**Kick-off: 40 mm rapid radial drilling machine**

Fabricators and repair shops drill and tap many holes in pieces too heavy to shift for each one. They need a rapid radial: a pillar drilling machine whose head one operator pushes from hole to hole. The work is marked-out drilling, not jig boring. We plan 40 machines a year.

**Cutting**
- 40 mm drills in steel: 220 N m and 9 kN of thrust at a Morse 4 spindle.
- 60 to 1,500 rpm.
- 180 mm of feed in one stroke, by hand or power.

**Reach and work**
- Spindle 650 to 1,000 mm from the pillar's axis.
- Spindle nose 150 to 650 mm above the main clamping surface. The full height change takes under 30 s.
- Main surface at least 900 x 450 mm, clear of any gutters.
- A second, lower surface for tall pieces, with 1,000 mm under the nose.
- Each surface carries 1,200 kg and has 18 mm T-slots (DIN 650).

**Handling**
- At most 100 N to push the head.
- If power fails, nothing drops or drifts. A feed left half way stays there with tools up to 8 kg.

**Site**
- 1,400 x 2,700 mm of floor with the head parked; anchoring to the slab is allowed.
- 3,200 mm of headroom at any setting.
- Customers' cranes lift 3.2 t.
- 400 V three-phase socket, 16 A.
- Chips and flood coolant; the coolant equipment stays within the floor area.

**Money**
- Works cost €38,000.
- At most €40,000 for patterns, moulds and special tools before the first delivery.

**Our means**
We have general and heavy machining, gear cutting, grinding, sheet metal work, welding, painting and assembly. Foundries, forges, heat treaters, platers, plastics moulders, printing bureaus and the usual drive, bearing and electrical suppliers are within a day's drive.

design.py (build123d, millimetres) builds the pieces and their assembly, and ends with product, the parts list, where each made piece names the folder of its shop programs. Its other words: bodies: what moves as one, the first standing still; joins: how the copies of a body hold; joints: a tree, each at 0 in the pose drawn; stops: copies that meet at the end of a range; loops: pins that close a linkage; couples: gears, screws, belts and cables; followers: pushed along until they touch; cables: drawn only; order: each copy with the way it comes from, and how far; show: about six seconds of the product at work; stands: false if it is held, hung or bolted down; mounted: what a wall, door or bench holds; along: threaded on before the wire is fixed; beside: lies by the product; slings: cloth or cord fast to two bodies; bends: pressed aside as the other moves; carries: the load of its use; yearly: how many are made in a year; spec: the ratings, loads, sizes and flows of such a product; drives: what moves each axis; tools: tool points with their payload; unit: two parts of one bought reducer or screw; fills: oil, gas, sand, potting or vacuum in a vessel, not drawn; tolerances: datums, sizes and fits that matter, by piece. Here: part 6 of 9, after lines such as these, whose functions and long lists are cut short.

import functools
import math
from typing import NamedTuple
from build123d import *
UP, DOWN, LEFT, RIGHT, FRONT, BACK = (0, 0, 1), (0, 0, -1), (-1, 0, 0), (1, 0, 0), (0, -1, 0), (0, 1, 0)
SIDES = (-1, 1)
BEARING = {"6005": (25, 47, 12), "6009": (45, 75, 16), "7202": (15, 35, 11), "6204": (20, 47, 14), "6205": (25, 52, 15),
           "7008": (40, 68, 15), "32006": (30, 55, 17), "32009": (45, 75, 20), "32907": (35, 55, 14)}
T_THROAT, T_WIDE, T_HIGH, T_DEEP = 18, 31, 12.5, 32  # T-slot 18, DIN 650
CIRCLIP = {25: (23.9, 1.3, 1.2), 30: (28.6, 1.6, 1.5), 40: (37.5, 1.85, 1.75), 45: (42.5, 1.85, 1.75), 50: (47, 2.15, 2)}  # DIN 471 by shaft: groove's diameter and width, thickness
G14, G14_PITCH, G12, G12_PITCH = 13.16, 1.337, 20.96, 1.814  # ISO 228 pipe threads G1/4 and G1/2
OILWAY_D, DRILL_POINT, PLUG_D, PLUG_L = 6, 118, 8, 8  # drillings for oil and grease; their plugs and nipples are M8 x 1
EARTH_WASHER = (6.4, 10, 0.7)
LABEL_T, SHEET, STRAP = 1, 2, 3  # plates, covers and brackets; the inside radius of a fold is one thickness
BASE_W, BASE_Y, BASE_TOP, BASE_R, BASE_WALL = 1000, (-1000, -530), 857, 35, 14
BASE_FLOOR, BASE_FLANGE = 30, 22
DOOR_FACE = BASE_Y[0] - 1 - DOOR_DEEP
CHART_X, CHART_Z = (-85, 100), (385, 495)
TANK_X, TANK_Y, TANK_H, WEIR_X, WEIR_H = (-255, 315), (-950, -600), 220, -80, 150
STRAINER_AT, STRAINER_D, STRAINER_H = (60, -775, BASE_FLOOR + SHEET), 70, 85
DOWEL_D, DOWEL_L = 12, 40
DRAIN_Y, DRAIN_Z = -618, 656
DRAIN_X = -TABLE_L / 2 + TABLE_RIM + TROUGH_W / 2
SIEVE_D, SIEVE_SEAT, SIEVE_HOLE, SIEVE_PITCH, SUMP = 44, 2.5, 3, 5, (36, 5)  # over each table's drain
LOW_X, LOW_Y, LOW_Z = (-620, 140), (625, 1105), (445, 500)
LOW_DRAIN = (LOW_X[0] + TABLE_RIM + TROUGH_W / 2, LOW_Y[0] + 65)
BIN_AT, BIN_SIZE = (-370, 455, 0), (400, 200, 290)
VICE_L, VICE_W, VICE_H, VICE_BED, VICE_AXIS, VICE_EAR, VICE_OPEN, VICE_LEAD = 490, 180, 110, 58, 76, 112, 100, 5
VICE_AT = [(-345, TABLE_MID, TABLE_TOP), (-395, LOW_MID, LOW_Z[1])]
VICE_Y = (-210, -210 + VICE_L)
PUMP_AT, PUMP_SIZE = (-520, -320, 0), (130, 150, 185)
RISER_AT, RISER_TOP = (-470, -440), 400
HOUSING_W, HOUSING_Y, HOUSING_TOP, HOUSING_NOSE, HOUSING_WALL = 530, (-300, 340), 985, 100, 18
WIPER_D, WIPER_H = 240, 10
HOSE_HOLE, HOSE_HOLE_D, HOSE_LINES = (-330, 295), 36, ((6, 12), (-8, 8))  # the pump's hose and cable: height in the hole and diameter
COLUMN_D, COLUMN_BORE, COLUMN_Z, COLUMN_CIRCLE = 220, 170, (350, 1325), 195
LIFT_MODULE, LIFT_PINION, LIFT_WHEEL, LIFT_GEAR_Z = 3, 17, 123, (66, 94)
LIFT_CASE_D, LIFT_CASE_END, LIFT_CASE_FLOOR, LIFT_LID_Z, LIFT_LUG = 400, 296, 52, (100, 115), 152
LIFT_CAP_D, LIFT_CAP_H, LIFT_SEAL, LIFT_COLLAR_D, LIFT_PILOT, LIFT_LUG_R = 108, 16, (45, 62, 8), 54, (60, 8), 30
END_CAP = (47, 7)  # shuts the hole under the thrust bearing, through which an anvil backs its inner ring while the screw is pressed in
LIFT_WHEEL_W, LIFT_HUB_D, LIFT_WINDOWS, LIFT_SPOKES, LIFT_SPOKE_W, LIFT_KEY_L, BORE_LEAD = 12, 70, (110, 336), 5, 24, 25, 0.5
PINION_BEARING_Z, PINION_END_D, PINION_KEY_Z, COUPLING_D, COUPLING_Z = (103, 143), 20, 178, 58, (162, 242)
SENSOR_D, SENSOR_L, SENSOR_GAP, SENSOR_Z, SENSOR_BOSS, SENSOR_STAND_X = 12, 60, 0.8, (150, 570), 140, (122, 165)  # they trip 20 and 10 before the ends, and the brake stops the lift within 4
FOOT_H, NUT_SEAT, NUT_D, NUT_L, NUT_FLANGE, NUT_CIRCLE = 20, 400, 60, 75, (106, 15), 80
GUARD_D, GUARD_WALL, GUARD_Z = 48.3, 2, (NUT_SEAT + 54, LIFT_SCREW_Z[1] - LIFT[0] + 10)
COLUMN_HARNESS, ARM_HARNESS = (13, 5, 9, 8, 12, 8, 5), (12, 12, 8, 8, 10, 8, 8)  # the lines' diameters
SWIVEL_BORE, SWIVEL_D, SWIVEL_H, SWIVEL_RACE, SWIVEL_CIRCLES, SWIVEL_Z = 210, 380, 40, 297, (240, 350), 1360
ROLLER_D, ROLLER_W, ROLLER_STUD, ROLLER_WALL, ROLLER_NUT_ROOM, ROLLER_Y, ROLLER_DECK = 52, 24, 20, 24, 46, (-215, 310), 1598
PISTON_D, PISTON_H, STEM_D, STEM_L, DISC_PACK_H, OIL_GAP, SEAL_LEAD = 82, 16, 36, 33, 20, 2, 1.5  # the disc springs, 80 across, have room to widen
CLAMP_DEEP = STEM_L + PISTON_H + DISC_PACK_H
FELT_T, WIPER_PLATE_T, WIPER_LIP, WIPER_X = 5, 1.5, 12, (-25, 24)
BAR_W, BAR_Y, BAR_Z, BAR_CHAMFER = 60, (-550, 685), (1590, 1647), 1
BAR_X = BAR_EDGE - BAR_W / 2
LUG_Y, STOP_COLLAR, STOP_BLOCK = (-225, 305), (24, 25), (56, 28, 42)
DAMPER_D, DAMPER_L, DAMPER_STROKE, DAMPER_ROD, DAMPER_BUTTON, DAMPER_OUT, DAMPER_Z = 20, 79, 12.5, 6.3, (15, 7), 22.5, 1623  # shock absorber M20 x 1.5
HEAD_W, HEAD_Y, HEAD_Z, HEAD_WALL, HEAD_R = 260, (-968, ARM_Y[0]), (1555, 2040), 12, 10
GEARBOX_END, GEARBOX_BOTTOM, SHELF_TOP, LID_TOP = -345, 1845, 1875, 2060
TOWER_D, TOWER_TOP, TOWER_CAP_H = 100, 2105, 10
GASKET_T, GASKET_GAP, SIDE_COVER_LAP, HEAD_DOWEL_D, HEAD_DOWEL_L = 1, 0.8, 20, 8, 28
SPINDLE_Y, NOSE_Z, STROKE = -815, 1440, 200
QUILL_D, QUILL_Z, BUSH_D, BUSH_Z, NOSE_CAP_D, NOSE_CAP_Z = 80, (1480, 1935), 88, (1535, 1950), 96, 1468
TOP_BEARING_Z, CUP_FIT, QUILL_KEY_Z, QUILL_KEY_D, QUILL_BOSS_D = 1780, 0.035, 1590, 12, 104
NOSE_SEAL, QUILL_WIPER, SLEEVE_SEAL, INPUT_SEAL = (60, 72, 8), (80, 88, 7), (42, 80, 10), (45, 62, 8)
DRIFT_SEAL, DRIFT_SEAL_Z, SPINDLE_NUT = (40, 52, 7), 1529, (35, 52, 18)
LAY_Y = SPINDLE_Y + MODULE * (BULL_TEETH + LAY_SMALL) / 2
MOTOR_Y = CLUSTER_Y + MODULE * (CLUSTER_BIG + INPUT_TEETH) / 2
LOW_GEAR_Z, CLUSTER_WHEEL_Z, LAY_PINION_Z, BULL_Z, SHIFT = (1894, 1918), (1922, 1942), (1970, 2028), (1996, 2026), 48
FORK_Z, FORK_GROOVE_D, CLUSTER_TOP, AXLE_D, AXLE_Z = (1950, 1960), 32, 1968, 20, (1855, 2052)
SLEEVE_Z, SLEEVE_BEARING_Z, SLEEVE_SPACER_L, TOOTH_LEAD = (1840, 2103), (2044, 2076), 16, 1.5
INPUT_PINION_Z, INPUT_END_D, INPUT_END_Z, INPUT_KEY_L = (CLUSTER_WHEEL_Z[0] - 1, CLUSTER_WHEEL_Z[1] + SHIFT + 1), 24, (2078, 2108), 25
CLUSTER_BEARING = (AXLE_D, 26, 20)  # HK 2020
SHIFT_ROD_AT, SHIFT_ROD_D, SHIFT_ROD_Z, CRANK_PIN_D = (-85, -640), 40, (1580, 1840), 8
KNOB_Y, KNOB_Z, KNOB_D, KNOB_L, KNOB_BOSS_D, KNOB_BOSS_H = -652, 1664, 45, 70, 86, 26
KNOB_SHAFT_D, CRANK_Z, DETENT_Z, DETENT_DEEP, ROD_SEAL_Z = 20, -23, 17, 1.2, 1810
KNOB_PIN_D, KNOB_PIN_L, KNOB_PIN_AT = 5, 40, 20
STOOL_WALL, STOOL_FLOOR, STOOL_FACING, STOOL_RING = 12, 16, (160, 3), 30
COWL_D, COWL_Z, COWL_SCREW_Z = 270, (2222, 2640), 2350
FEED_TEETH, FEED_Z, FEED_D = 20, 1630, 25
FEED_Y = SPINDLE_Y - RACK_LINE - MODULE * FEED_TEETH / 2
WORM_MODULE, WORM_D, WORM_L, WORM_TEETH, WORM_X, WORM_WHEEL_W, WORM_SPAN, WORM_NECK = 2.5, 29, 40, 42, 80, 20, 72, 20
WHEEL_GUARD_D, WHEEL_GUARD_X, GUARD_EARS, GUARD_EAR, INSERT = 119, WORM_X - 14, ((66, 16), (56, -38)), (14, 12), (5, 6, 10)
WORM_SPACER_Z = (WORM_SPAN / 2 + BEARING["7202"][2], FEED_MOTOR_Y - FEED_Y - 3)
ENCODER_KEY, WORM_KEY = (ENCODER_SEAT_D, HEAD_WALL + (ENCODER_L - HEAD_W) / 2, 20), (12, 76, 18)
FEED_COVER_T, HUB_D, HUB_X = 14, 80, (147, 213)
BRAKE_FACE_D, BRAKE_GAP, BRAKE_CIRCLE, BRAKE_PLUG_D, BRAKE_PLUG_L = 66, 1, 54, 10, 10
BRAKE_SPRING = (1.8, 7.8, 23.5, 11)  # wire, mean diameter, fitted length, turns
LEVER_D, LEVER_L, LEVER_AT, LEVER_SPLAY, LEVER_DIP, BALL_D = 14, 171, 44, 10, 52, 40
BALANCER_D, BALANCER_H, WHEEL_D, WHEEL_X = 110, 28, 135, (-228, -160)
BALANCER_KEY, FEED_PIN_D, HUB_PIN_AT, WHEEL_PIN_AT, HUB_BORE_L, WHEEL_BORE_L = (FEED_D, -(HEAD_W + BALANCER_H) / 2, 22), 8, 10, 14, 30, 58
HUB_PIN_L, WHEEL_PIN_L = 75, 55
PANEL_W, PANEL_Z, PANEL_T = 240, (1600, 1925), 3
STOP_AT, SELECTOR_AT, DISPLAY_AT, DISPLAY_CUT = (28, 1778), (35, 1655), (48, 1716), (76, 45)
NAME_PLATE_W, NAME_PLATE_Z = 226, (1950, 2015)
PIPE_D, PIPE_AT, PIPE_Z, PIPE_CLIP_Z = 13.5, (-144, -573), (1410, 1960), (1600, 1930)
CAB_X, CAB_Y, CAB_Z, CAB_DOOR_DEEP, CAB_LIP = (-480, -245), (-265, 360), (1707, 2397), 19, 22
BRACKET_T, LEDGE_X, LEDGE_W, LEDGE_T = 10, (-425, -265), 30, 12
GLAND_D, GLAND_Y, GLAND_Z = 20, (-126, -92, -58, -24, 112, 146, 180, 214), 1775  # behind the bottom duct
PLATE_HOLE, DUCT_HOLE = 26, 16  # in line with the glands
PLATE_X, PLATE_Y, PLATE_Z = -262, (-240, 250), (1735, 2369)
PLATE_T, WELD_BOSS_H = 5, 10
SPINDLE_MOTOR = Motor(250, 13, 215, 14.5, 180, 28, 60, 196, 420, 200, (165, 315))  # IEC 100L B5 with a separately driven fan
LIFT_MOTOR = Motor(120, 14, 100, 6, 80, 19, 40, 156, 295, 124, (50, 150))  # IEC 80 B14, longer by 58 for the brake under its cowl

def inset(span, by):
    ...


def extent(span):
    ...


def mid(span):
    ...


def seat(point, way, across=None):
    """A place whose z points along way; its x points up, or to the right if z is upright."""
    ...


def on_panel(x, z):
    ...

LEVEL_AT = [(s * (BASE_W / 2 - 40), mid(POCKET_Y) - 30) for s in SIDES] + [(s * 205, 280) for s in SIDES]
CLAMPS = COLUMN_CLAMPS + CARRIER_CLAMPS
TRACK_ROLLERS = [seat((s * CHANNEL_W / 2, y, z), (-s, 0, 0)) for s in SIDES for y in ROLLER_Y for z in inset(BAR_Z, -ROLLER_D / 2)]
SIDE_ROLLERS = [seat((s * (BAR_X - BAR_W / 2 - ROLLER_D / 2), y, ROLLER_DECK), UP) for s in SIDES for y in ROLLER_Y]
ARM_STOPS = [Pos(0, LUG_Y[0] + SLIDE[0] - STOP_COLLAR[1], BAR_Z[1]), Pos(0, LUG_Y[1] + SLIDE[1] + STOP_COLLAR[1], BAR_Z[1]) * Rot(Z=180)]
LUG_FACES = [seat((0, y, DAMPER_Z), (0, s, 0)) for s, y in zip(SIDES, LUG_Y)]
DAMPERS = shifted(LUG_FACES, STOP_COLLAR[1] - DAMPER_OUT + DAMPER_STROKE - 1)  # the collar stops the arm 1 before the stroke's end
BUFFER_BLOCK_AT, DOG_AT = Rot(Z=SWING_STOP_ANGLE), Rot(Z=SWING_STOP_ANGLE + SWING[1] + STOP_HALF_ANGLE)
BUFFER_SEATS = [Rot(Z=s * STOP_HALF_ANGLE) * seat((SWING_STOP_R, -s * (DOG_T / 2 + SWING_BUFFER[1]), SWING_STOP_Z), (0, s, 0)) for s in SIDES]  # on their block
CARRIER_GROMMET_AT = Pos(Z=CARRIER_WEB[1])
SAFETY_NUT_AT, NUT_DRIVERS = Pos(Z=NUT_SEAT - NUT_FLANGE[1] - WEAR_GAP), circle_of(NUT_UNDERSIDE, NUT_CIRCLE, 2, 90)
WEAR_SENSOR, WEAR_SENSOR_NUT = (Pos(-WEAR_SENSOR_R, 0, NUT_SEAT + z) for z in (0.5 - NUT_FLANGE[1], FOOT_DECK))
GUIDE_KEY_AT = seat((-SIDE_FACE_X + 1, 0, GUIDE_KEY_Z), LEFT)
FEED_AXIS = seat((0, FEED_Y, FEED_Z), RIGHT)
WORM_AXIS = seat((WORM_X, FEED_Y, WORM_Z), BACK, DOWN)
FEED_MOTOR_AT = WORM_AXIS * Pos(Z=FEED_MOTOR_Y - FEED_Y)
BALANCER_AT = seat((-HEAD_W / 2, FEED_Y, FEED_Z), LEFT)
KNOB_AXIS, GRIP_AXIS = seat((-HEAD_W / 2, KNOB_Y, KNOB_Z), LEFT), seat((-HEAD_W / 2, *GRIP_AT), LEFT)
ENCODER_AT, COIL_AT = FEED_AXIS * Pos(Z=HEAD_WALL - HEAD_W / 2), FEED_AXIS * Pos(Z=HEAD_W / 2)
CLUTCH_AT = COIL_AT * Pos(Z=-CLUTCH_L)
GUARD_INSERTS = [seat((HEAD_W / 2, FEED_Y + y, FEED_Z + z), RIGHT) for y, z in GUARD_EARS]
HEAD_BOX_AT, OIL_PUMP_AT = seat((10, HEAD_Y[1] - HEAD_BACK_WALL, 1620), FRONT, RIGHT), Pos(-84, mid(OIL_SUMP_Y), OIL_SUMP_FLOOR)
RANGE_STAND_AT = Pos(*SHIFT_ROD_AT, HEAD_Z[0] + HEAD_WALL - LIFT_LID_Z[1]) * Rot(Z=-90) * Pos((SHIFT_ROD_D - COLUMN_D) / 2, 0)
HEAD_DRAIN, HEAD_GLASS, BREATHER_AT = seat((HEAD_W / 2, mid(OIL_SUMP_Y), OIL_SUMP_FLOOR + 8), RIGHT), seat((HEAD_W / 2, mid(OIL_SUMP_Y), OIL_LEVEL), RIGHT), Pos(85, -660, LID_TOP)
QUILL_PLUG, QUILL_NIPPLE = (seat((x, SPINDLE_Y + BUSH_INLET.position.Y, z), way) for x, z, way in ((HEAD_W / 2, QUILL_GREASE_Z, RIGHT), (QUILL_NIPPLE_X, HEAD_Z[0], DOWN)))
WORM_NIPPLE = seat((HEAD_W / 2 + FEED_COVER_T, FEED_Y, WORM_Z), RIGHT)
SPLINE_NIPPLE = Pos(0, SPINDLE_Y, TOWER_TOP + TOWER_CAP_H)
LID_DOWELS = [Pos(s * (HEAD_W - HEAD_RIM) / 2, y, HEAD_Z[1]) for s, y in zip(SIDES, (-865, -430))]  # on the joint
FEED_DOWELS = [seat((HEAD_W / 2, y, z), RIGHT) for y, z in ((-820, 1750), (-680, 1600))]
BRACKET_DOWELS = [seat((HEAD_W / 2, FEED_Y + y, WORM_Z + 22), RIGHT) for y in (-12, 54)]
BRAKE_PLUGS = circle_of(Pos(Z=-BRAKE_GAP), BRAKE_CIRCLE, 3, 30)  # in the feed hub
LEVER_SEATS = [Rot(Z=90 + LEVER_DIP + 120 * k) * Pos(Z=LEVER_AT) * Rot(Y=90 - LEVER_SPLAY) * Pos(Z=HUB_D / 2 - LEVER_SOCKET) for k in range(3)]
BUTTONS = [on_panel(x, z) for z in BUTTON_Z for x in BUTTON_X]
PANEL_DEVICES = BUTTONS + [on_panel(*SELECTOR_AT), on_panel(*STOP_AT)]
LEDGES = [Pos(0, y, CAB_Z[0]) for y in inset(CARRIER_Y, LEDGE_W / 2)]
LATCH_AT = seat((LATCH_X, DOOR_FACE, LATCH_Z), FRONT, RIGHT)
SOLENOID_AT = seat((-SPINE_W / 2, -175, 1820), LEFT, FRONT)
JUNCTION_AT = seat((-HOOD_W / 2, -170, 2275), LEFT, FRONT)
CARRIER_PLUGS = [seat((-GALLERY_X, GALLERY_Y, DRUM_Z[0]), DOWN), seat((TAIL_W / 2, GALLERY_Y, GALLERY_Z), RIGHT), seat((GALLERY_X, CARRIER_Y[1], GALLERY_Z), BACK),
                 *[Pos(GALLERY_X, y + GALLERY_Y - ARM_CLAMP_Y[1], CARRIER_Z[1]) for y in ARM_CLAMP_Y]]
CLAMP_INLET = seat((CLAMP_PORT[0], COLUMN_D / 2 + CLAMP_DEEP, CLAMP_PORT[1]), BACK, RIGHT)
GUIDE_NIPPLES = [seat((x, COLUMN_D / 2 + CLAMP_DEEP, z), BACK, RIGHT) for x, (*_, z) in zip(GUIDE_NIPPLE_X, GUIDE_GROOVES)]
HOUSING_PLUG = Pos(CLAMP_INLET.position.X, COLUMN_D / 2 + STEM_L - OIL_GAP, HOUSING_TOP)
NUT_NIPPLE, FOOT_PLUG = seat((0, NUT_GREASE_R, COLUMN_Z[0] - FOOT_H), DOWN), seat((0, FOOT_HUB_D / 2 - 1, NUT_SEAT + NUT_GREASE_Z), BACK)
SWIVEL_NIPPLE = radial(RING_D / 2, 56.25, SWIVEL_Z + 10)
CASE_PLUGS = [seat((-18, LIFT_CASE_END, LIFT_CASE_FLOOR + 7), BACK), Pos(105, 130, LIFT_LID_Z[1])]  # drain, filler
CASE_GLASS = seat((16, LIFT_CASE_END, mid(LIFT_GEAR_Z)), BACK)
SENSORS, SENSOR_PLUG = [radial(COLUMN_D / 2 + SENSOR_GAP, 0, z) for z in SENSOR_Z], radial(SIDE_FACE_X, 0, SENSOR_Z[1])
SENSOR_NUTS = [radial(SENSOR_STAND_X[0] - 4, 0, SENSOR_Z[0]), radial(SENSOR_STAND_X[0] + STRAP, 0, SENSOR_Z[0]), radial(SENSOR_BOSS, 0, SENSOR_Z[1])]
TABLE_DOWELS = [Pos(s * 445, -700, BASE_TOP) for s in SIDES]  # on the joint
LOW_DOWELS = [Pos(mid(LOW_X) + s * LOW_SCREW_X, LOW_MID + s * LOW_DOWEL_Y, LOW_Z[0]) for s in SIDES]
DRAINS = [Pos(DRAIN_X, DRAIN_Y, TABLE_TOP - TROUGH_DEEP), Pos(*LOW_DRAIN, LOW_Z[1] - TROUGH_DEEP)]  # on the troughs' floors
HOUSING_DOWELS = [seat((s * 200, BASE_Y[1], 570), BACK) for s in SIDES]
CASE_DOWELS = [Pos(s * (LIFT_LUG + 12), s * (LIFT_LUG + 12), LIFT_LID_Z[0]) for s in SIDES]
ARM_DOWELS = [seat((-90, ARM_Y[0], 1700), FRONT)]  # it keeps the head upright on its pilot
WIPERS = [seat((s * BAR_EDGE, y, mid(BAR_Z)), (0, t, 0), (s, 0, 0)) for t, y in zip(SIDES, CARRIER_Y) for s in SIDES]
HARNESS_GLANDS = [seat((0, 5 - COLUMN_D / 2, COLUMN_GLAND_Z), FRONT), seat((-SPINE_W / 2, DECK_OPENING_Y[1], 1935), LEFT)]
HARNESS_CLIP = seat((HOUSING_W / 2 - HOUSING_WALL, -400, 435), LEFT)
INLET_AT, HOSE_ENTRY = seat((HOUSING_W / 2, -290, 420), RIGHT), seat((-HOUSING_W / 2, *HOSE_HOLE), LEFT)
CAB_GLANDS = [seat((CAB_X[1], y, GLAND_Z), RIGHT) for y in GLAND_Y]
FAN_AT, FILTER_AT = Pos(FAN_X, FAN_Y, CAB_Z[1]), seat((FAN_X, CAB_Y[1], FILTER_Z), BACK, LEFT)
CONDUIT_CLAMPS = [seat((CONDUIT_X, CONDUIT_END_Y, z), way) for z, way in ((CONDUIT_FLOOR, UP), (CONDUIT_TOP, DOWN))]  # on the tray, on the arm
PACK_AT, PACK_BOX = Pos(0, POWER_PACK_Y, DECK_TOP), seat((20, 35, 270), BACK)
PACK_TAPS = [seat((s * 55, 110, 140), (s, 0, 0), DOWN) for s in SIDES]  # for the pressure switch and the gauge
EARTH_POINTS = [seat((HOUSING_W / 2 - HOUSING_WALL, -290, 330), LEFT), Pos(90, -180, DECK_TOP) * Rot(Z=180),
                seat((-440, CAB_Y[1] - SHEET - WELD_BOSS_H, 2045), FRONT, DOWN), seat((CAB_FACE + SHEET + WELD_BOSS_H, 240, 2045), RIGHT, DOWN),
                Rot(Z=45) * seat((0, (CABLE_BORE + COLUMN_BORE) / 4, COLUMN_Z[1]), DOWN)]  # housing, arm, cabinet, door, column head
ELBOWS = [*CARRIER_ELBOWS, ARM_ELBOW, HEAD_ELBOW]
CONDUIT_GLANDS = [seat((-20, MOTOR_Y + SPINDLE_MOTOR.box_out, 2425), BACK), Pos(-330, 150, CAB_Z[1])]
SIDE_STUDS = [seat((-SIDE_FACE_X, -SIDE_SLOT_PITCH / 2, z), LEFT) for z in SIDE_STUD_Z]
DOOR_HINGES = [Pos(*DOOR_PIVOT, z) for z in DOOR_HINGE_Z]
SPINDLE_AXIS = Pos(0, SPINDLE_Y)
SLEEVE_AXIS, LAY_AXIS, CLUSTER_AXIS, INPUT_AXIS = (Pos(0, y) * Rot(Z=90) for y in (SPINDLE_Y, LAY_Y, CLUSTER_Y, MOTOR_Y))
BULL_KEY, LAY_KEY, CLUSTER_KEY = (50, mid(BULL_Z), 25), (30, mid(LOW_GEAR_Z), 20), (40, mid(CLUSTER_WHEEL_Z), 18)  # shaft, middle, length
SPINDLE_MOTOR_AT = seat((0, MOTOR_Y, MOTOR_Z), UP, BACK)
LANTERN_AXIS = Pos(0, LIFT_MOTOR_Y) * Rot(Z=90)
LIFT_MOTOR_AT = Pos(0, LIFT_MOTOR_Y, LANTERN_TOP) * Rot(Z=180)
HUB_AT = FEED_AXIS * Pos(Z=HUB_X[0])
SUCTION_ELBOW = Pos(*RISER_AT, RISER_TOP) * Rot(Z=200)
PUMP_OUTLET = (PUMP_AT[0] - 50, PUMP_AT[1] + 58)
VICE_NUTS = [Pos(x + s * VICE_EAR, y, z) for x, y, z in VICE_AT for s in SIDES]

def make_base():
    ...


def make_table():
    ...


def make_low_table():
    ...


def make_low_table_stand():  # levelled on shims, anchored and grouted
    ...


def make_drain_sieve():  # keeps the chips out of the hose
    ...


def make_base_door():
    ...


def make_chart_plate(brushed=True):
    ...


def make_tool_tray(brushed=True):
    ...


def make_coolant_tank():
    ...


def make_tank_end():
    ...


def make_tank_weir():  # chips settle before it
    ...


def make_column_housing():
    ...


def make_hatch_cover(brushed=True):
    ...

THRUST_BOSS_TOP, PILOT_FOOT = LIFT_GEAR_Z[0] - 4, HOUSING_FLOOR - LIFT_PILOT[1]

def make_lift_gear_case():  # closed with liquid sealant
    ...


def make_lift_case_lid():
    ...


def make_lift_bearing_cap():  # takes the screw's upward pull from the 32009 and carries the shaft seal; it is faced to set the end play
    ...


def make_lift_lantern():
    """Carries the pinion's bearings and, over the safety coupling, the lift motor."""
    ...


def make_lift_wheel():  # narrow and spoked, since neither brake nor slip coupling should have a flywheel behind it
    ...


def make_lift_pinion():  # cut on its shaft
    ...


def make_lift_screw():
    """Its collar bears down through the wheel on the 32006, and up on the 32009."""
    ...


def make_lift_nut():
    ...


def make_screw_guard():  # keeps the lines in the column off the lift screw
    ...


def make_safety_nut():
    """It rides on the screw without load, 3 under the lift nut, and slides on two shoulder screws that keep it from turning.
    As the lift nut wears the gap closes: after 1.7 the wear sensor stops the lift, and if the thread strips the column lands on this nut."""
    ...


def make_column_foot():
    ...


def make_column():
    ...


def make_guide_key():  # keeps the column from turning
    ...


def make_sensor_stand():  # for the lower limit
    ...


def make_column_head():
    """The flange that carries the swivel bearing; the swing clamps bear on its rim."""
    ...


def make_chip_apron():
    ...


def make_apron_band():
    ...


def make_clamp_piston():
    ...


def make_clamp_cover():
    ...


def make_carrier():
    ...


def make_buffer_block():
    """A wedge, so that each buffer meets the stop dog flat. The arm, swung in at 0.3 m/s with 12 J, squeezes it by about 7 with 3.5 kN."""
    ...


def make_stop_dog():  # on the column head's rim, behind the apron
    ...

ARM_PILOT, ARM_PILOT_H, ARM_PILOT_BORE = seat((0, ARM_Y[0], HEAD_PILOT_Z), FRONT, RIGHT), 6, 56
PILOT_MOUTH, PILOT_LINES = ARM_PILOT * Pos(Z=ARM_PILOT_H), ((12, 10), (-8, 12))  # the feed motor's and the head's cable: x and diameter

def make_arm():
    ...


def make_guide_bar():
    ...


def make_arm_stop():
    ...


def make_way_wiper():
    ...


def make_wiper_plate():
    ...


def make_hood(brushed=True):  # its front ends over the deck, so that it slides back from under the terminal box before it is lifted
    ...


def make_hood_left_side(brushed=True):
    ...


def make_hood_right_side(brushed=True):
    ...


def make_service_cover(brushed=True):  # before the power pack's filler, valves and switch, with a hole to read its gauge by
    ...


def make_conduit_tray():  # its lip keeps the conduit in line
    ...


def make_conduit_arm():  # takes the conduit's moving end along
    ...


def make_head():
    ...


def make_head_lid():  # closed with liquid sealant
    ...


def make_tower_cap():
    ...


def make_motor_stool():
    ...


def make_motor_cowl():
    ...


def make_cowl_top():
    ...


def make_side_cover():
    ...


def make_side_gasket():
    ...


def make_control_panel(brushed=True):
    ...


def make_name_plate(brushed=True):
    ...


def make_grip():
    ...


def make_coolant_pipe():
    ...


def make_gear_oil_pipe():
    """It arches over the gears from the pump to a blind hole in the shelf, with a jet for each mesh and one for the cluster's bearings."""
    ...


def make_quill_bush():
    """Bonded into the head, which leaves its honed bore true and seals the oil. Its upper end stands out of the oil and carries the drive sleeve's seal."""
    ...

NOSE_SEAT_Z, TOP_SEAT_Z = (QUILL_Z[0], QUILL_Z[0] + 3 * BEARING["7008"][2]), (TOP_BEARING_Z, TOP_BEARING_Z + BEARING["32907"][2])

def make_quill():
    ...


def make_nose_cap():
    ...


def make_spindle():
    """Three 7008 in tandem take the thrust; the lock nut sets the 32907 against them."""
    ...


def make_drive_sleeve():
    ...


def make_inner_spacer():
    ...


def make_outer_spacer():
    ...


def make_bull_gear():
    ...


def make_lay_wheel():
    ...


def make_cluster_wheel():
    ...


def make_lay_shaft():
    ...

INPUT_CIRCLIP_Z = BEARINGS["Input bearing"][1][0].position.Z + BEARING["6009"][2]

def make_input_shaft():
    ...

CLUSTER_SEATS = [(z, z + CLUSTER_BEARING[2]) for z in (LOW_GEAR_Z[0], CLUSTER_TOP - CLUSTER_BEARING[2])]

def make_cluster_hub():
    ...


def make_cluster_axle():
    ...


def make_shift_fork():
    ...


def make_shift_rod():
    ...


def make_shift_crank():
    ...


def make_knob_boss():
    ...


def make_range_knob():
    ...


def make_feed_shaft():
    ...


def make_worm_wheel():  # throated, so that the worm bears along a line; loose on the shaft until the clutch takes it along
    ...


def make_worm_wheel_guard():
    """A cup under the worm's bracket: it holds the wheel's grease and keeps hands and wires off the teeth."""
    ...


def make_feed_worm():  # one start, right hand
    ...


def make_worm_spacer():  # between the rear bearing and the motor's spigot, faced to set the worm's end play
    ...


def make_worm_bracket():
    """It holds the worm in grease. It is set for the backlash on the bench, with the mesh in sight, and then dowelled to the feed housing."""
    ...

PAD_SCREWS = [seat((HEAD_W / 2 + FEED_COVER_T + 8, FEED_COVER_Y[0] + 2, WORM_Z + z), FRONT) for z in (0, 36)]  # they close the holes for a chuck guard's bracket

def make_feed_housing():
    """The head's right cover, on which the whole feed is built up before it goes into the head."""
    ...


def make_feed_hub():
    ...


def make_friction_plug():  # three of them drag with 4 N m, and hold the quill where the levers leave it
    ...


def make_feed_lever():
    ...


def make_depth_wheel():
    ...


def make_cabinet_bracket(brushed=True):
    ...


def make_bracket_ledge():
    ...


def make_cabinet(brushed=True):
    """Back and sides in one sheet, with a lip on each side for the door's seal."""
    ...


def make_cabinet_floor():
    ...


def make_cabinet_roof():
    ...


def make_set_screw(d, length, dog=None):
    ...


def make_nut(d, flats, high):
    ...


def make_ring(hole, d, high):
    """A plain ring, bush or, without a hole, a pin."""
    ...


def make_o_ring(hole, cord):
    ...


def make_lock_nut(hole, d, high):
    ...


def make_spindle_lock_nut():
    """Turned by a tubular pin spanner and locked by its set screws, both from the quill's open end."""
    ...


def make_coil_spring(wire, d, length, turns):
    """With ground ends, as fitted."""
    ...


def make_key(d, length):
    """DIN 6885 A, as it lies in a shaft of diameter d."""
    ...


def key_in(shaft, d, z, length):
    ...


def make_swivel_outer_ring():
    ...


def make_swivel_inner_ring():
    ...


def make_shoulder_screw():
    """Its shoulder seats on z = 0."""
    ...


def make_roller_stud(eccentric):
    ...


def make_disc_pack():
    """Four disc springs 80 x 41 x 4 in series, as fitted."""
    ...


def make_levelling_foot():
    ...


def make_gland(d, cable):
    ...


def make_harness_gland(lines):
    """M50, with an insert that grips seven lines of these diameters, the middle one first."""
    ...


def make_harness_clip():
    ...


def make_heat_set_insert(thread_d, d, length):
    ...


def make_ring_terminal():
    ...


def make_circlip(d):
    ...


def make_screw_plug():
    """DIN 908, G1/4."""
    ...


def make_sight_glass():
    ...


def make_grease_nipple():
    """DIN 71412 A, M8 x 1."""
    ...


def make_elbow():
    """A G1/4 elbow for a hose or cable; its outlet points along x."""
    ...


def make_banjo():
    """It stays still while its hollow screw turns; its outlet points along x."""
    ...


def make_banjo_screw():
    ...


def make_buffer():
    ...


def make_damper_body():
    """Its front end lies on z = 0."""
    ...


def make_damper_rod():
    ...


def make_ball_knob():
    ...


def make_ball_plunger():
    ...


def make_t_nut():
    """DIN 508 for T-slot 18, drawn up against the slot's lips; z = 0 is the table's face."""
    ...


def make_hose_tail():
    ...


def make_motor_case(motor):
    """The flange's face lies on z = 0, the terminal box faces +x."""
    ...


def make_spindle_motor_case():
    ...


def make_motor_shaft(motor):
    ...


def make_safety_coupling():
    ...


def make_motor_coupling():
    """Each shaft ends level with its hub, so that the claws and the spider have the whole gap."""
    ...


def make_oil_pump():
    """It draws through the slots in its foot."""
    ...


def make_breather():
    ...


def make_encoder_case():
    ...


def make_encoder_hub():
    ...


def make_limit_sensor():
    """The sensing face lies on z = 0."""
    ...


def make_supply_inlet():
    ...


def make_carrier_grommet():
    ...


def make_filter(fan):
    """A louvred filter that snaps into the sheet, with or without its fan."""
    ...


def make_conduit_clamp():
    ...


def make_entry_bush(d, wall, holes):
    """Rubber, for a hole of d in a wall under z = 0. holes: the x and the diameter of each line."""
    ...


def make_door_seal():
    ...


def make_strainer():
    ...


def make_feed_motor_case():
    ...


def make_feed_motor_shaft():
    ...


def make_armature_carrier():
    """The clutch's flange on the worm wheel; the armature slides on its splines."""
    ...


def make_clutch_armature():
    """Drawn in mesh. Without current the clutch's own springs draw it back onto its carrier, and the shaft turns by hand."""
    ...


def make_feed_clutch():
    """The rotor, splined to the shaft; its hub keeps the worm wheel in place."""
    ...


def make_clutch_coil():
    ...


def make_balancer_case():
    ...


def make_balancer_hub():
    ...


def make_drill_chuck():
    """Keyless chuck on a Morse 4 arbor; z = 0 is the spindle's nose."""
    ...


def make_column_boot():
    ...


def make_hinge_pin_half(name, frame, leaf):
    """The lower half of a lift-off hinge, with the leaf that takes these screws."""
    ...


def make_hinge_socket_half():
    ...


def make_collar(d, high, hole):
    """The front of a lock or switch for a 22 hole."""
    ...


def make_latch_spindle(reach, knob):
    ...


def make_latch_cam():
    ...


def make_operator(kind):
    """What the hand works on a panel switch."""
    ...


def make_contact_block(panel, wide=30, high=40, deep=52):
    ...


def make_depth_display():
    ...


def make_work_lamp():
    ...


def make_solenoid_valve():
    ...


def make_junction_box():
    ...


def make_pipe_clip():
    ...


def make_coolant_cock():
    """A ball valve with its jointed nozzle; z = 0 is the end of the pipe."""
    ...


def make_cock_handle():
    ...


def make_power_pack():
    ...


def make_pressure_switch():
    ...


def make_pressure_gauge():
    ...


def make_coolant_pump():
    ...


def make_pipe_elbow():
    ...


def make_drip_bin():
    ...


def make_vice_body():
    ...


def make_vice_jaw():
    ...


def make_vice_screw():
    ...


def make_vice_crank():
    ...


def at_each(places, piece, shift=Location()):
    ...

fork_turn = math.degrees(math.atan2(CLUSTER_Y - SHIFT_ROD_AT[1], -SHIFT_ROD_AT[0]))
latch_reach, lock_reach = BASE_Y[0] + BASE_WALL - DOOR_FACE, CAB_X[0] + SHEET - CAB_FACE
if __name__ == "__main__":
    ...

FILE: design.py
    vices = [Pos(*at) for at in VICE_AT]
    vice_screws = [place * seat((0, VICE_Y[0], VICE_AXIS), FRONT) for place in vices]
    assembly = Compound(children=[
        Location() * make_base(),  # Base-1
        Location() * make_table(),  # Table-1
        Location() * make_low_table(),  # Low table-1
        Location() * make_low_table_stand(),  # Low table stand-1
        *at_each(DRAINS, make_drain_sieve(), Pos(Z=-SIEVE_SEAT)),  # Drain sieve
        Location() * make_column_housing(),  # Column housing-1
        Location() * make_hatch_cover(),  # Hatch cover-1
        *at_each([Pos(*at) for at in LEVEL_AT], make_levelling_foot()),  # Levelling foot
        Location() * make_tool_tray(),  # Tool tray-1
        Pos(mid(TANK_X), mid(TANK_Y), BASE_FLOOR) * make_coolant_tank(),  # Coolant tank-1
        *at_each([Pos(x, mid(TANK_Y), BASE_FLOOR) for x in inset(TANK_X, SHEET / 2)], make_tank_end()),  # Tank end
        Pos(WEIR_X, mid(TANK_Y), BASE_FLOOR) * make_tank_weir(),  # Tank weir-1
        Pos(*STRAINER_AT) * make_strainer(),  # Suction strainer-1
        *at_each(TABLE_DOWELS + HOUSING_DOWELS + LOW_DOWELS + ARM_DOWELS, make_ring(0, DOWEL_D, DOWEL_L), Pos(Z=-DOWEL_L / 2)),  # Dowel
        *at_each([seat((DRAIN_X, DRAIN_Y, BASE_TOP), DOWN), seat((*LOW_DRAIN, LOW_Z[0]), DOWN)], make_hose_tail()),  # Drain hose tail
        Location() * make_base_door(),  # Base door-1
        seat((mid(CHART_X), DOOR_FACE, mid(CHART_Z)), FRONT, RIGHT) * make_chart_plate(),  # Chart plate-1
        *at_each(DOOR_HINGES, make_hinge_pin_half("Door hinge screw", DOOR_HINGES[0], ((-20, 0), (5, 8)))),  # Door hinge pin
        *at_each(DOOR_HINGES, make_hinge_socket_half()),  # Door hinge socket
        LATCH_AT * make_collar(28, 4, 12),  # Latch housing-1
        LATCH_AT * Pos(Z=-SHEET - 5) * make_nut(22, 27, 5),  # Latch nut-1
        LATCH_AT * make_latch_spindle(latch_reach, True),  # Latch knob-1
        LATCH_AT * Pos(Z=-latch_reach) * make_latch_cam(),  # Latch cam-1
        Pos(*BIN_AT) * make_drip_bin(),  # Drip bin-1
        Pos(*PUMP_AT) * make_coolant_pump(),  # Coolant pump-1
        Pos(*RISER_AT, 36) * make_ring(15, G12, RISER_TOP - 54),  # Suction pipe-1
        SUCTION_ELBOW * make_pipe_elbow(),  # Suction elbow-1
        Pos(*PUMP_OUTLET, PUMP_SIZE[2] - 14) * make_ring(15, G12, 120),  # Delivery pipe-1
        *at_each(vices, make_vice_body()),  # Vice body
        *at_each(vices, make_vice_jaw()),  # Vice jaw
        *at_each(vice_screws, make_vice_screw()),  # Vice spindle
        vice_screws[0] * make_vice_crank(),  # Vice crank-1
        *at_each(VICE_NUTS + SIDE_STUDS, make_t_nut()),  # T-nut
        *at_each(SIDE_STUDS, make_ring(0, 16, 80), Pos(Z=-T_DEEP)),  # Clamping stud
        Location() * make_lift_gear_case(),  # Lift gear case-1
        Location() * make_lift_case_lid(),  # Lift case lid-1
        Pos(Z=LIFT_GEAR_Z[0]) * Rot(Z=90) * make_lift_wheel(),  # Lift wheel-1
        Rot(Z=90) * make_lift_screw(),  # Lift screw-1
        Pos(Z=mid(LIFT_GEAR_Z)) * Rot(Z=90) * make_key(30, LIFT_KEY_L),  # Lift wheel key-1
        *at_each(CASE_DOWELS, make_ring(0, HEAD_DOWEL_D, HEAD_DOWEL_L), Pos(Z=-HEAD_DOWEL_L / 2 - 2)),  # Case dowel
        Pos(Z=LIFT_LID_Z[1]) * make_lift_bearing_cap(),  # Lift bearing cap-1
        Pos(Z=LIFT_LID_Z[1] + LIFT_CAP_H - LIFT_SEAL[2]) * make_ring(*LIFT_SEAL),  # Lift shaft seal-1
        Pos(Z=PILOT_FOOT + BORE_LEAD) * make_ring(0, *END_CAP),  # Lift case end cap-1
        *at_each([*CASE_PLUGS, HEAD_DRAIN], make_screw_plug()),  # Oil plug
        *at_each([CASE_GLASS, HEAD_GLASS], make_sight_glass()),  # Oil sight glass
        LANTERN_AXIS * make_lift_lantern(),  # Lift lantern-1
        LANTERN_AXIS * make_lift_pinion(),  # Lift pinion-1
        LANTERN_AXIS * Pos(Z=PINION_BEARING_Z[1] + BEARING["6205"][2]) * make_circlip(25),  # Pinion circlip-1
        LANTERN_AXIS * Pos(Z=PINION_KEY_Z) * make_key(PINION_END_D, LIFT_KEY_L),  # Pinion key-1
        LANTERN_AXIS * make_safety_coupling(),  # Safety coupling-1
        LIFT_MOTOR_AT * make_motor_case(LIFT_MOTOR),  # Lift motor case-1
        LIFT_MOTOR_AT * Rot(Z=-90) * make_motor_shaft(LIFT_MOTOR),  # Lift motor shaft-1
        *at_each([Location(), RANGE_STAND_AT], make_sensor_stand()),  # Sensor stand
        *at_each([*SENSORS, RANGE_STAND_AT * SENSORS[0]], make_limit_sensor()),  # Limit sensor
        *at_each(SENSOR_NUTS + [RANGE_STAND_AT * place for place in SENSOR_NUTS[:2]] + [WEAR_SENSOR_NUT], make_nut(SENSOR_D, 17, 4)),  # Sensor nut
        WEAR_SENSOR * make_limit_sensor(),  # Wear sensor-1
        SENSOR_PLUG * Pos(Z=-1) * make_set_screw(G12, 14),  # Sensor plug-1
        INLET_AT * make_supply_inlet(),  # Supply inlet-1
        HARNESS_CLIP * make_harness_clip(),  # Harness clip-1
        HARNESS_GLANDS[0] * make_harness_gland(COLUMN_HARNESS),  # Harness gland-1
        HARNESS_GLANDS[1] * make_harness_gland(ARM_HARNESS),  # Arm gland-1
        *at_each(EARTH_POINTS, make_ring_terminal()),  # Earth lug
        *at_each(EARTH_POINTS, make_ring(*EARTH_WASHER), Pos(Z=1)),  # Earth lock washer
        *at_each([HOUSING_PLUG, FOOT_PLUG, *CARRIER_PLUGS, QUILL_PLUG * Pos(Z=-0.5)], make_set_screw(PLUG_D, PLUG_L)),  # Oilway plug
        *at_each([GUIDE_NIPPLES[0], NUT_NIPPLE, SWIVEL_NIPPLE, QUILL_NIPPLE, WORM_NIPPLE, SPLINE_NIPPLE, GUIDE_NIPPLES[1]], make_grease_nipple()),  # Grease nipple
        Pos(Z=GUARD_Z[0]) * make_screw_guard(),  # Screw guard-1
        Pos(Z=NUT_SEAT) * make_lift_nut(),  # Lift nut-1
        SAFETY_NUT_AT * make_safety_nut(),  # Safety nut-1
        *at_each(NUT_DRIVERS, make_shoulder_screw()),  # Shoulder screw
        Pos(Z=COLUMN_Z[0]) * make_column_foot(),  # Column foot-1
        Location() * make_column(),  # Column-1
        Location() * make_column_head(),  # Column head-1
        GUIDE_KEY_AT * make_guide_key(),  # Guide key-1
        Pos(Z=HOUSING_TOP - WIPER_H) * make_ring(COLUMN_D, WIPER_D, WIPER_H),  # Column wiper-1
        Pos(Z=HOUSING_TOP) * make_column_boot(),  # Column bellows-1
        Location() * make_chip_apron(),  # Chip apron-1
        Location() * make_apron_band(),  # Apron band-1
        Pos(Z=SWIVEL_Z) * make_swivel_outer_ring(),  # Swivel bearing outer-1
        Pos(Z=SWIVEL_Z) * make_swivel_inner_ring(),  # Swivel bearing inner-1
        CARRIER_GROMMET_AT * make_carrier_grommet(),  # Carrier grommet-1
        DOG_AT * make_stop_dog(),  # Stop dog-1
        BUFFER_BLOCK_AT * make_buffer_block(),  # Buffer block-1
        *at_each([BUFFER_BLOCK_AT * place for place in BUFFER_SEATS], make_buffer()),  # Swing buffer
        Location() * make_carrier(),  # Carrier-1
        *at_each(CLAMPS, make_clamp_piston()),  # Clamp piston
        *at_each(CLAMPS, make_o_ring(STEM_D - 5, 3), Pos(Z=STEM_L - 12)),  # Stem seal
        *at_each(CLAMPS, make_o_ring(PISTON_D - 5, 3), Pos(Z=STEM_L + PISTON_H / 2)),  # Piston seal
        *at_each(CLAMPS, make_disc_pack(), Pos(Z=STEM_L + PISTON_H)),  # Clamp spring
        *at_each(CLAMPS, make_clamp_cover(), Pos(Z=CLAMP_DEEP)),  # Clamp cover
        *at_each(TRACK_ROLLERS, make_roller_stud(True)),  # Roller stud
        *at_each(TRACK_ROLLERS, make_ring(31.1, ROLLER_D, ROLLER_W), Pos(Z=1)),  # Roller
        *at_each(SIDE_ROLLERS, make_roller_stud(False)),  # Side roller stud
        *at_each(SIDE_ROLLERS, make_ring(31.1, ROLLER_D, ROLLER_W), Pos(Z=1)),  # Side roller
        *at_each(TRACK_ROLLERS, make_nut(ROLLER_STUD, 30, 10), Pos(Z=-ROLLER_WALL - 10)),  # Roller nut
        Location() * make_arm(),  # Arm-1
        *at_each([Pos(s * BAR_X, mid(BAR_Y), BAR_Z[0]) * Rot(Z=90 - 90 * s) for s in SIDES], make_guide_bar()),  # Guide bar
        *at_each(ARM_STOPS, make_arm_stop()),  # Arm stop
        *at_each(DAMPERS, make_damper_body()),  # Shock absorber body
        *at_each(DAMPERS, make_damper_rod()),  # Shock absorber rod
        *at_each(LUG_FACES, make_nut(DAMPER_D, *STOP_COLLAR)),  # Stop collar
        PACK_AT * make_power_pack(),  # Hydraulic power pack-1
        PACK_AT * PACK_TAPS[0] * make_pressure_switch(),  # Pressure switch-1
        PACK_AT * PACK_TAPS[1] * make_pressure_gauge(),  # Pressure gauge-1
        Location() * make_hood(),  # Hood-1
        Location() * make_hood_left_side(),  # Hood left side-1
        Location() * make_hood_right_side(),  # Hood right side-1
        Location() * make_service_cover(),  # Service cover-1
        *at_each(WIPERS, make_way_wiper()),  # Way wiper
        *at_each(WIPERS, make_wiper_plate(), Pos(Z=FELT_T)),  # Wiper plate
        Location() * make_conduit_tray(),  # Conduit tray-1
        Location() * make_conduit_arm(),  # Conduit arm-1
        *at_each(CONDUIT_CLAMPS, make_conduit_clamp()),  # Conduit clamp
        PILOT_MOUTH * make_entry_bush(ARM_PILOT_BORE, 15, PILOT_LINES),  # Arm grommet-1
        HOSE_ENTRY * make_entry_bush(HOSE_HOLE_D, HOUSING_WALL, HOSE_LINES),  # Housing grommet-1
        *at_each(ELBOWS, make_elbow()),  # Elbow

        CLAMP_INLET * make_banjo(),  # Banjo-1
        CLAMP_INLET * make_banjo_screw(),  # Banjo screw-1
        *at_each(CONDUIT_GLANDS, make_gland(32, 25)),  # Conduit gland
        CONDUIT_GLANDS[1] * Pos(Z=-SHEET - 6) * make_nut(32, 41, 6),  # Gland nut-1
        *at_each([JUNCTION_AT, HEAD_BOX_AT], make_junction_box()),  # Junction box
        SOLENOID_AT * make_solenoid_valve(),  # Coolant solenoid valve-1
        Location() * make_head(),  # Head-1
        Location() * make_head_lid(),  # Head lid-1
        Location() * make_side_cover(),  # Side cover-1
        Location() * make_side_gasket(),  # Side gasket-1
        *at_each(LID_DOWELS + FEED_DOWELS + BRACKET_DOWELS, make_ring(0, HEAD_DOWEL_D, HEAD_DOWEL_L), Pos(Z=-HEAD_DOWEL_L / 2 - 2)),  # Head dowel
        OIL_PUMP_AT * make_oil_pump(),  # Gear oil pump-1
        Location() * make_gear_oil_pipe(),  # Gear oil pipe-1
        BREATHER_AT * make_breather(),  # Breather plug-1
        SPINDLE_AXIS * Pos(Z=TOWER_TOP) * make_tower_cap(),  # Tower cap-1
        Pos(0, MOTOR_Y, LID_TOP) * make_motor_stool(),  # Motor stool-1
        SPINDLE_MOTOR_AT * make_spindle_motor_case(),  # Spindle motor case-1
        SPINDLE_MOTOR_AT * make_motor_shaft(SPINDLE_MOTOR),  # Spindle motor shaft-1
        Pos(0, MOTOR_Y, COWL_Z[0]) * make_motor_cowl(),  # Motor cowl-1
        Pos(0, MOTOR_Y, COWL_Z[1] - SHEET) * make_cowl_top(),  # Cowl top-1
        GRIP_AXIS * make_grip(),  # Grip-1
        Pos(0, LAY_Y, HEAD_Z[0]) * make_work_lamp(),  # Work lamp-1
        seat((0, HEAD_Y[0], mid(NAME_PLATE_Z)), FRONT, RIGHT) * make_name_plate(),  # Name plate-1
        on_panel(0, mid(PANEL_Z)) * make_control_panel(),  # Control panel-1
        *at_each(PANEL_DEVICES, make_collar(29.5, 11, 16)),  # Switch bezel
        *at_each(PANEL_DEVICES, make_contact_block(PANEL_T)),  # Contact block
        *at_each([BUTTONS[k] for k in (0, 1, 6)], make_operator("button")),  # White button
        *at_each([BUTTONS[k] for k in (2, 3, 4, 7)], make_operator("button")),  # Green button
        BUTTONS[5] * make_operator("button"),  # Red button-1
        *at_each(BUTTONS[8:], make_operator("button")),  # Black button
        on_panel(*SELECTOR_AT) * Rot(Z=40) * make_operator("handle"),  # Selector handle-1
        on_panel(*STOP_AT) * make_operator("mushroom"),  # Emergency stop button-1
        on_panel(*DISPLAY_AT) * make_depth_display(),  # Depth display-1
        Pos(*PIPE_AT, PIPE_Z[0]) * make_coolant_pipe(),  # Coolant pipe-1
        *at_each([seat((-HEAD_W / 2, PIPE_AT[1], z), LEFT) for z in PIPE_CLIP_Z], make_pipe_clip()),  # Pipe clip
        Pos(*PIPE_AT, PIPE_Z[0]) * make_coolant_cock(),  # Coolant cock-1
        seat((*PIPE_AT, PIPE_Z[0] - 15), LEFT) * make_cock_handle(),  # Cock handle-1
        SPINDLE_AXIS * make_quill_bush(),  # Quill bush-1
        SPINDLE_AXIS * Pos(Z=BUSH_Z[0]) * make_ring(*QUILL_WIPER),  # Quill wiper-1
        SPINDLE_AXIS * Pos(Z=BUSH_Z[1] - SLEEVE_SEAL[2] - 1) * make_ring(*SLEEVE_SEAL),  # Sleeve seal-1
        SPINDLE_AXIS * Pos(Z=NOSE_CAP_Z) * make_ring(*NOSE_SEAL),  # Nose seal-1
        SPINDLE_AXIS * Pos(Z=DRIFT_SEAL_Z) * make_ring(*DRIFT_SEAL),  # Drift seal-1
        SPINDLE_AXIS * make_quill(),  # Quill-1
        SPINDLE_AXIS * Pos(Z=NOSE_CAP_Z) * make_nose_cap(),  # Nose cap-1
        seat((QUILL_D / 2 + 26, SPINDLE_Y, QUILL_KEY_Z), RIGHT) * make_set_screw(16, 30, (QUILL_KEY_D - 0.1, 8.3)),  # Quill key-1
        SPINDLE_AXIS * make_spindle(),  # Spindle-1
        SPINDLE_AXIS * Pos(Z=TOP_SEAT_Z[1]) * make_spindle_lock_nut(),  # Spindle lock nut-1
        SPINDLE_AXIS * Pos(Z=NOSE_SEAT_Z[1]) * make_circlip(40),  # Spindle circlip-1
        SPINDLE_AXIS * Pos(Z=NOSE_Z) * make_drill_chuck(),  # Drill chuck-1
        SLEEVE_AXIS * make_drive_sleeve(),  # Drive sleeve-1
        SLEEVE_AXIS * Pos(Z=BULL_Z[0]) * make_bull_gear(),  # Bull gear-1
        key_in(SLEEVE_AXIS, *BULL_KEY),  # Bull gear key-1
        SLEEVE_AXIS * Pos(Z=BULL_Z[0] - CIRCLIP[BULL_KEY[0]][2]) * make_circlip(BULL_KEY[0]),  # Bull gear circlip-1
        SLEEVE_AXIS * Pos(Z=SLEEVE_BEARING_Z[1] - SLEEVE_SPACER_L) * make_inner_spacer(),  # Inner spacer-1
        SLEEVE_AXIS * Pos(Z=SLEEVE_BEARING_Z[1] - SLEEVE_SPACER_L) * make_outer_spacer(),  # Outer spacer-1
        SLEEVE_AXIS * Pos(Z=SLEEVE_BEARING_Z[1] + BEARING["6009"][2]) * make_lock_nut(45, 65, 10),  # Sleeve lock nut-1
        LAY_AXIS * make_lay_shaft(),  # Lay shaft-1
        LAY_AXIS * Pos(Z=LOW_GEAR_Z[0]) * make_lay_wheel(),  # Lay wheel-1
        key_in(LAY_AXIS, *LAY_KEY),  # Lay wheel key-1
        LAY_AXIS * Pos(Z=LOW_GEAR_Z[0] - CIRCLIP[30][2]) * make_circlip(30),  # Lay wheel circlip-1
        CLUSTER_AXIS * make_cluster_axle(),  # Cluster axle-1
        CLUSTER_AXIS * make_cluster_hub(),  # Cluster hub-1
        CLUSTER_AXIS * Pos(Z=CLUSTER_WHEEL_Z[0]) * make_cluster_wheel(),  # Cluster wheel-1
        key_in(CLUSTER_AXIS, *CLUSTER_KEY),  # Cluster key-1
        CLUSTER_AXIS * Pos(Z=CLUSTER_WHEEL_Z[1]) * make_circlip(40),  # Cluster circlip-1
        *at_each([CLUSTER_AXIS * Pos(Z=z) for z, _ in CLUSTER_SEATS], make_ring(*CLUSTER_BEARING)),  # Cluster bearing
        INPUT_AXIS * make_input_shaft(),  # Input shaft-1
        INPUT_AXIS * Pos(Z=INPUT_CIRCLIP_Z) * make_circlip(INPUT_SEAL[0]),  # Input circlip-1
        INPUT_AXIS * Pos(Z=LID_TOP + STOOL_FLOOR - INPUT_SEAL[2]) * make_ring(*INPUT_SEAL),  # Input seal-1
        key_in(INPUT_AXIS, INPUT_END_D, mid(INPUT_END_Z), INPUT_KEY_L),  # Input key-1
        INPUT_AXIS * make_motor_coupling(),  # Motor coupling-1
        Pos(*SHIFT_ROD_AT, ROD_SEAL_Z) * make_o_ring(SHIFT_ROD_D - 5, 3),  # Rod seal-1
        Pos(*SHIFT_ROD_AT) * make_shift_rod(),  # Shift rod-1
        Pos(*SHIFT_ROD_AT, FORK_Z[0]) * Rot(Z=fork_turn) * make_shift_fork(),  # Shift fork-1
        Pos(*SHIFT_ROD_AT, FORK_Z[1]) * Rot(Z=fork_turn) * make_nut(10, 16, 8.4),  # Fork nut-1
        KNOB_AXIS * make_shift_crank(),  # Shift crank-1
        KNOB_AXIS * Pos(-SHIFT / 2, 0, -41) * make_ring(0, CRANK_PIN_D, 28),  # Crank pin-1
        KNOB_AXIS * make_knob_boss(),  # Knob boss-1
        KNOB_AXIS * Pos(Z=KNOB_BOSS_H) * make_range_knob(),  # Range knob-1
        KNOB_AXIS * seat((0, -KNOB_PIN_L / 2, KNOB_BOSS_H + KNOB_PIN_AT), BACK) * make_ring(3, KNOB_PIN_D, KNOB_PIN_L),  # Knob pin-1
        KNOB_AXIS * seat((9.15, 0, DETENT_Z), RIGHT) * make_ball_plunger(),  # Detent plunger-1
        FEED_AXIS * make_feed_shaft(),  # Feed shaft-1
        FEED_AXIS * Pos(Z=WORM_X) * make_worm_wheel(),  # Worm wheel-1
        Location() * make_worm_wheel_guard(),  # Worm wheel guard-1
        *at_each(GUARD_INSERTS, make_heat_set_insert(*INSERT)),  # Guard insert
        CLUTCH_AT * make_armature_carrier(),  # Armature carrier-1
        CLUTCH_AT * make_clutch_armature(),  # Clutch armature-1
        CLUTCH_AT * make_feed_clutch(),  # Feed clutch-1
        COIL_AT * make_clutch_coil(),  # Clutch coil-1
        ENCODER_AT * make_encoder_case(),  # Depth encoder case-1
        ENCODER_AT * make_encoder_hub(),  # Depth encoder hub-1
        key_in(FEED_AXIS, *ENCODER_KEY),  # Encoder key-1
        key_in(FEED_AXIS, *BALANCER_KEY),  # Balancer key-1
        BALANCER_AT * make_balancer_case(),  # Balancer case-1
        BALANCER_AT * make_balancer_hub(),  # Balancer hub-1
        seat((WHEEL_X[1], FEED_Y, FEED_Z), LEFT) * make_depth_wheel(),  # Depth wheel-1
        Pos(WHEEL_X[1] - WHEEL_PIN_AT, FEED_Y, FEED_Z - WHEEL_PIN_L / 2) * make_ring(5, FEED_PIN_D, WHEEL_PIN_L),  # Wheel pin-1
        HUB_AT * make_feed_hub(),  # Feed hub-1
        *at_each([HUB_AT * place for place in BRAKE_PLUGS], make_friction_plug()),  # Friction plug
        *at_each([HUB_AT * place for place in BRAKE_PLUGS], make_coil_spring(*BRAKE_SPRING), Pos(Z=BRAKE_PLUG_L)),  # Friction spring
        Pos(HUB_X[0] + HUB_PIN_AT, FEED_Y, FEED_Z - HUB_PIN_L / 2) * make_ring(5, FEED_PIN_D, HUB_PIN_L),  # Hub pin-1
        *at_each([HUB_AT * place for place in LEVER_SEATS], make_feed_lever()),  # Feed lever
        *at_each([HUB_AT * place for place in LEVER_SEATS], make_ball_knob(), Pos(Z=LEVER_L)),  # Lever knob
        Location() * make_feed_housing(),  # Feed housing-1
        *at_each(PAD_SCREWS, make_set_screw(8, 10)),  # Pad screw
        WORM_AXIS * make_feed_worm(),  # Feed worm-1
        key_in(WORM_AXIS, *WORM_KEY),  # Worm key-1
        Location() * make_worm_bracket(),  # Worm bracket-1
        WORM_AXIS * Pos(Z=WORM_SPACER_Z[0]) * make_worm_spacer(),  # Worm spacer-1
        FEED_MOTOR_AT * make_feed_motor_case(),  # Feed motor case-1
        FEED_MOTOR_AT * make_feed_motor_shaft(),  # Feed motor shaft-1
        *at_each([Location(), Pos(0, extent(CAB_Y) - BRACKET_T)], make_cabinet_bracket()),  # Cabinet bracket
        *at_each(LEDGES, make_bracket_ledge()),  # Bracket ledge
        Location() * make_cabinet(),  # Cabinet-1
        Location() * make_cabinet_floor(),  # Cabinet floor-1
        Location() * make_cabinet_roof(),  # Cabinet roof-1
        *at_each(CAB_GLANDS, make_gland(GLAND_D, 13)),  # Cable gland
        *at_each(CAB_GLANDS, make_nut(GLAND_D, 26, 6), Pos(Z=-SHEET - 6)),  # Cable gland nut
        *at_each(CAB_GLANDS, make_entry_bush(PLATE_HOLE, PLATE_T, [(0, DUCT_HOLE)]), Pos(Z=PLATE_X + PLATE_T - CAB_X[1])),  # Plate grommet
        FAN_AT * make_filter(True),  # Cabinet fan-1
        FILTER_AT * make_filter(False),  # Air filter-1
        Location() * make_door_seal(),  # Door seal-1
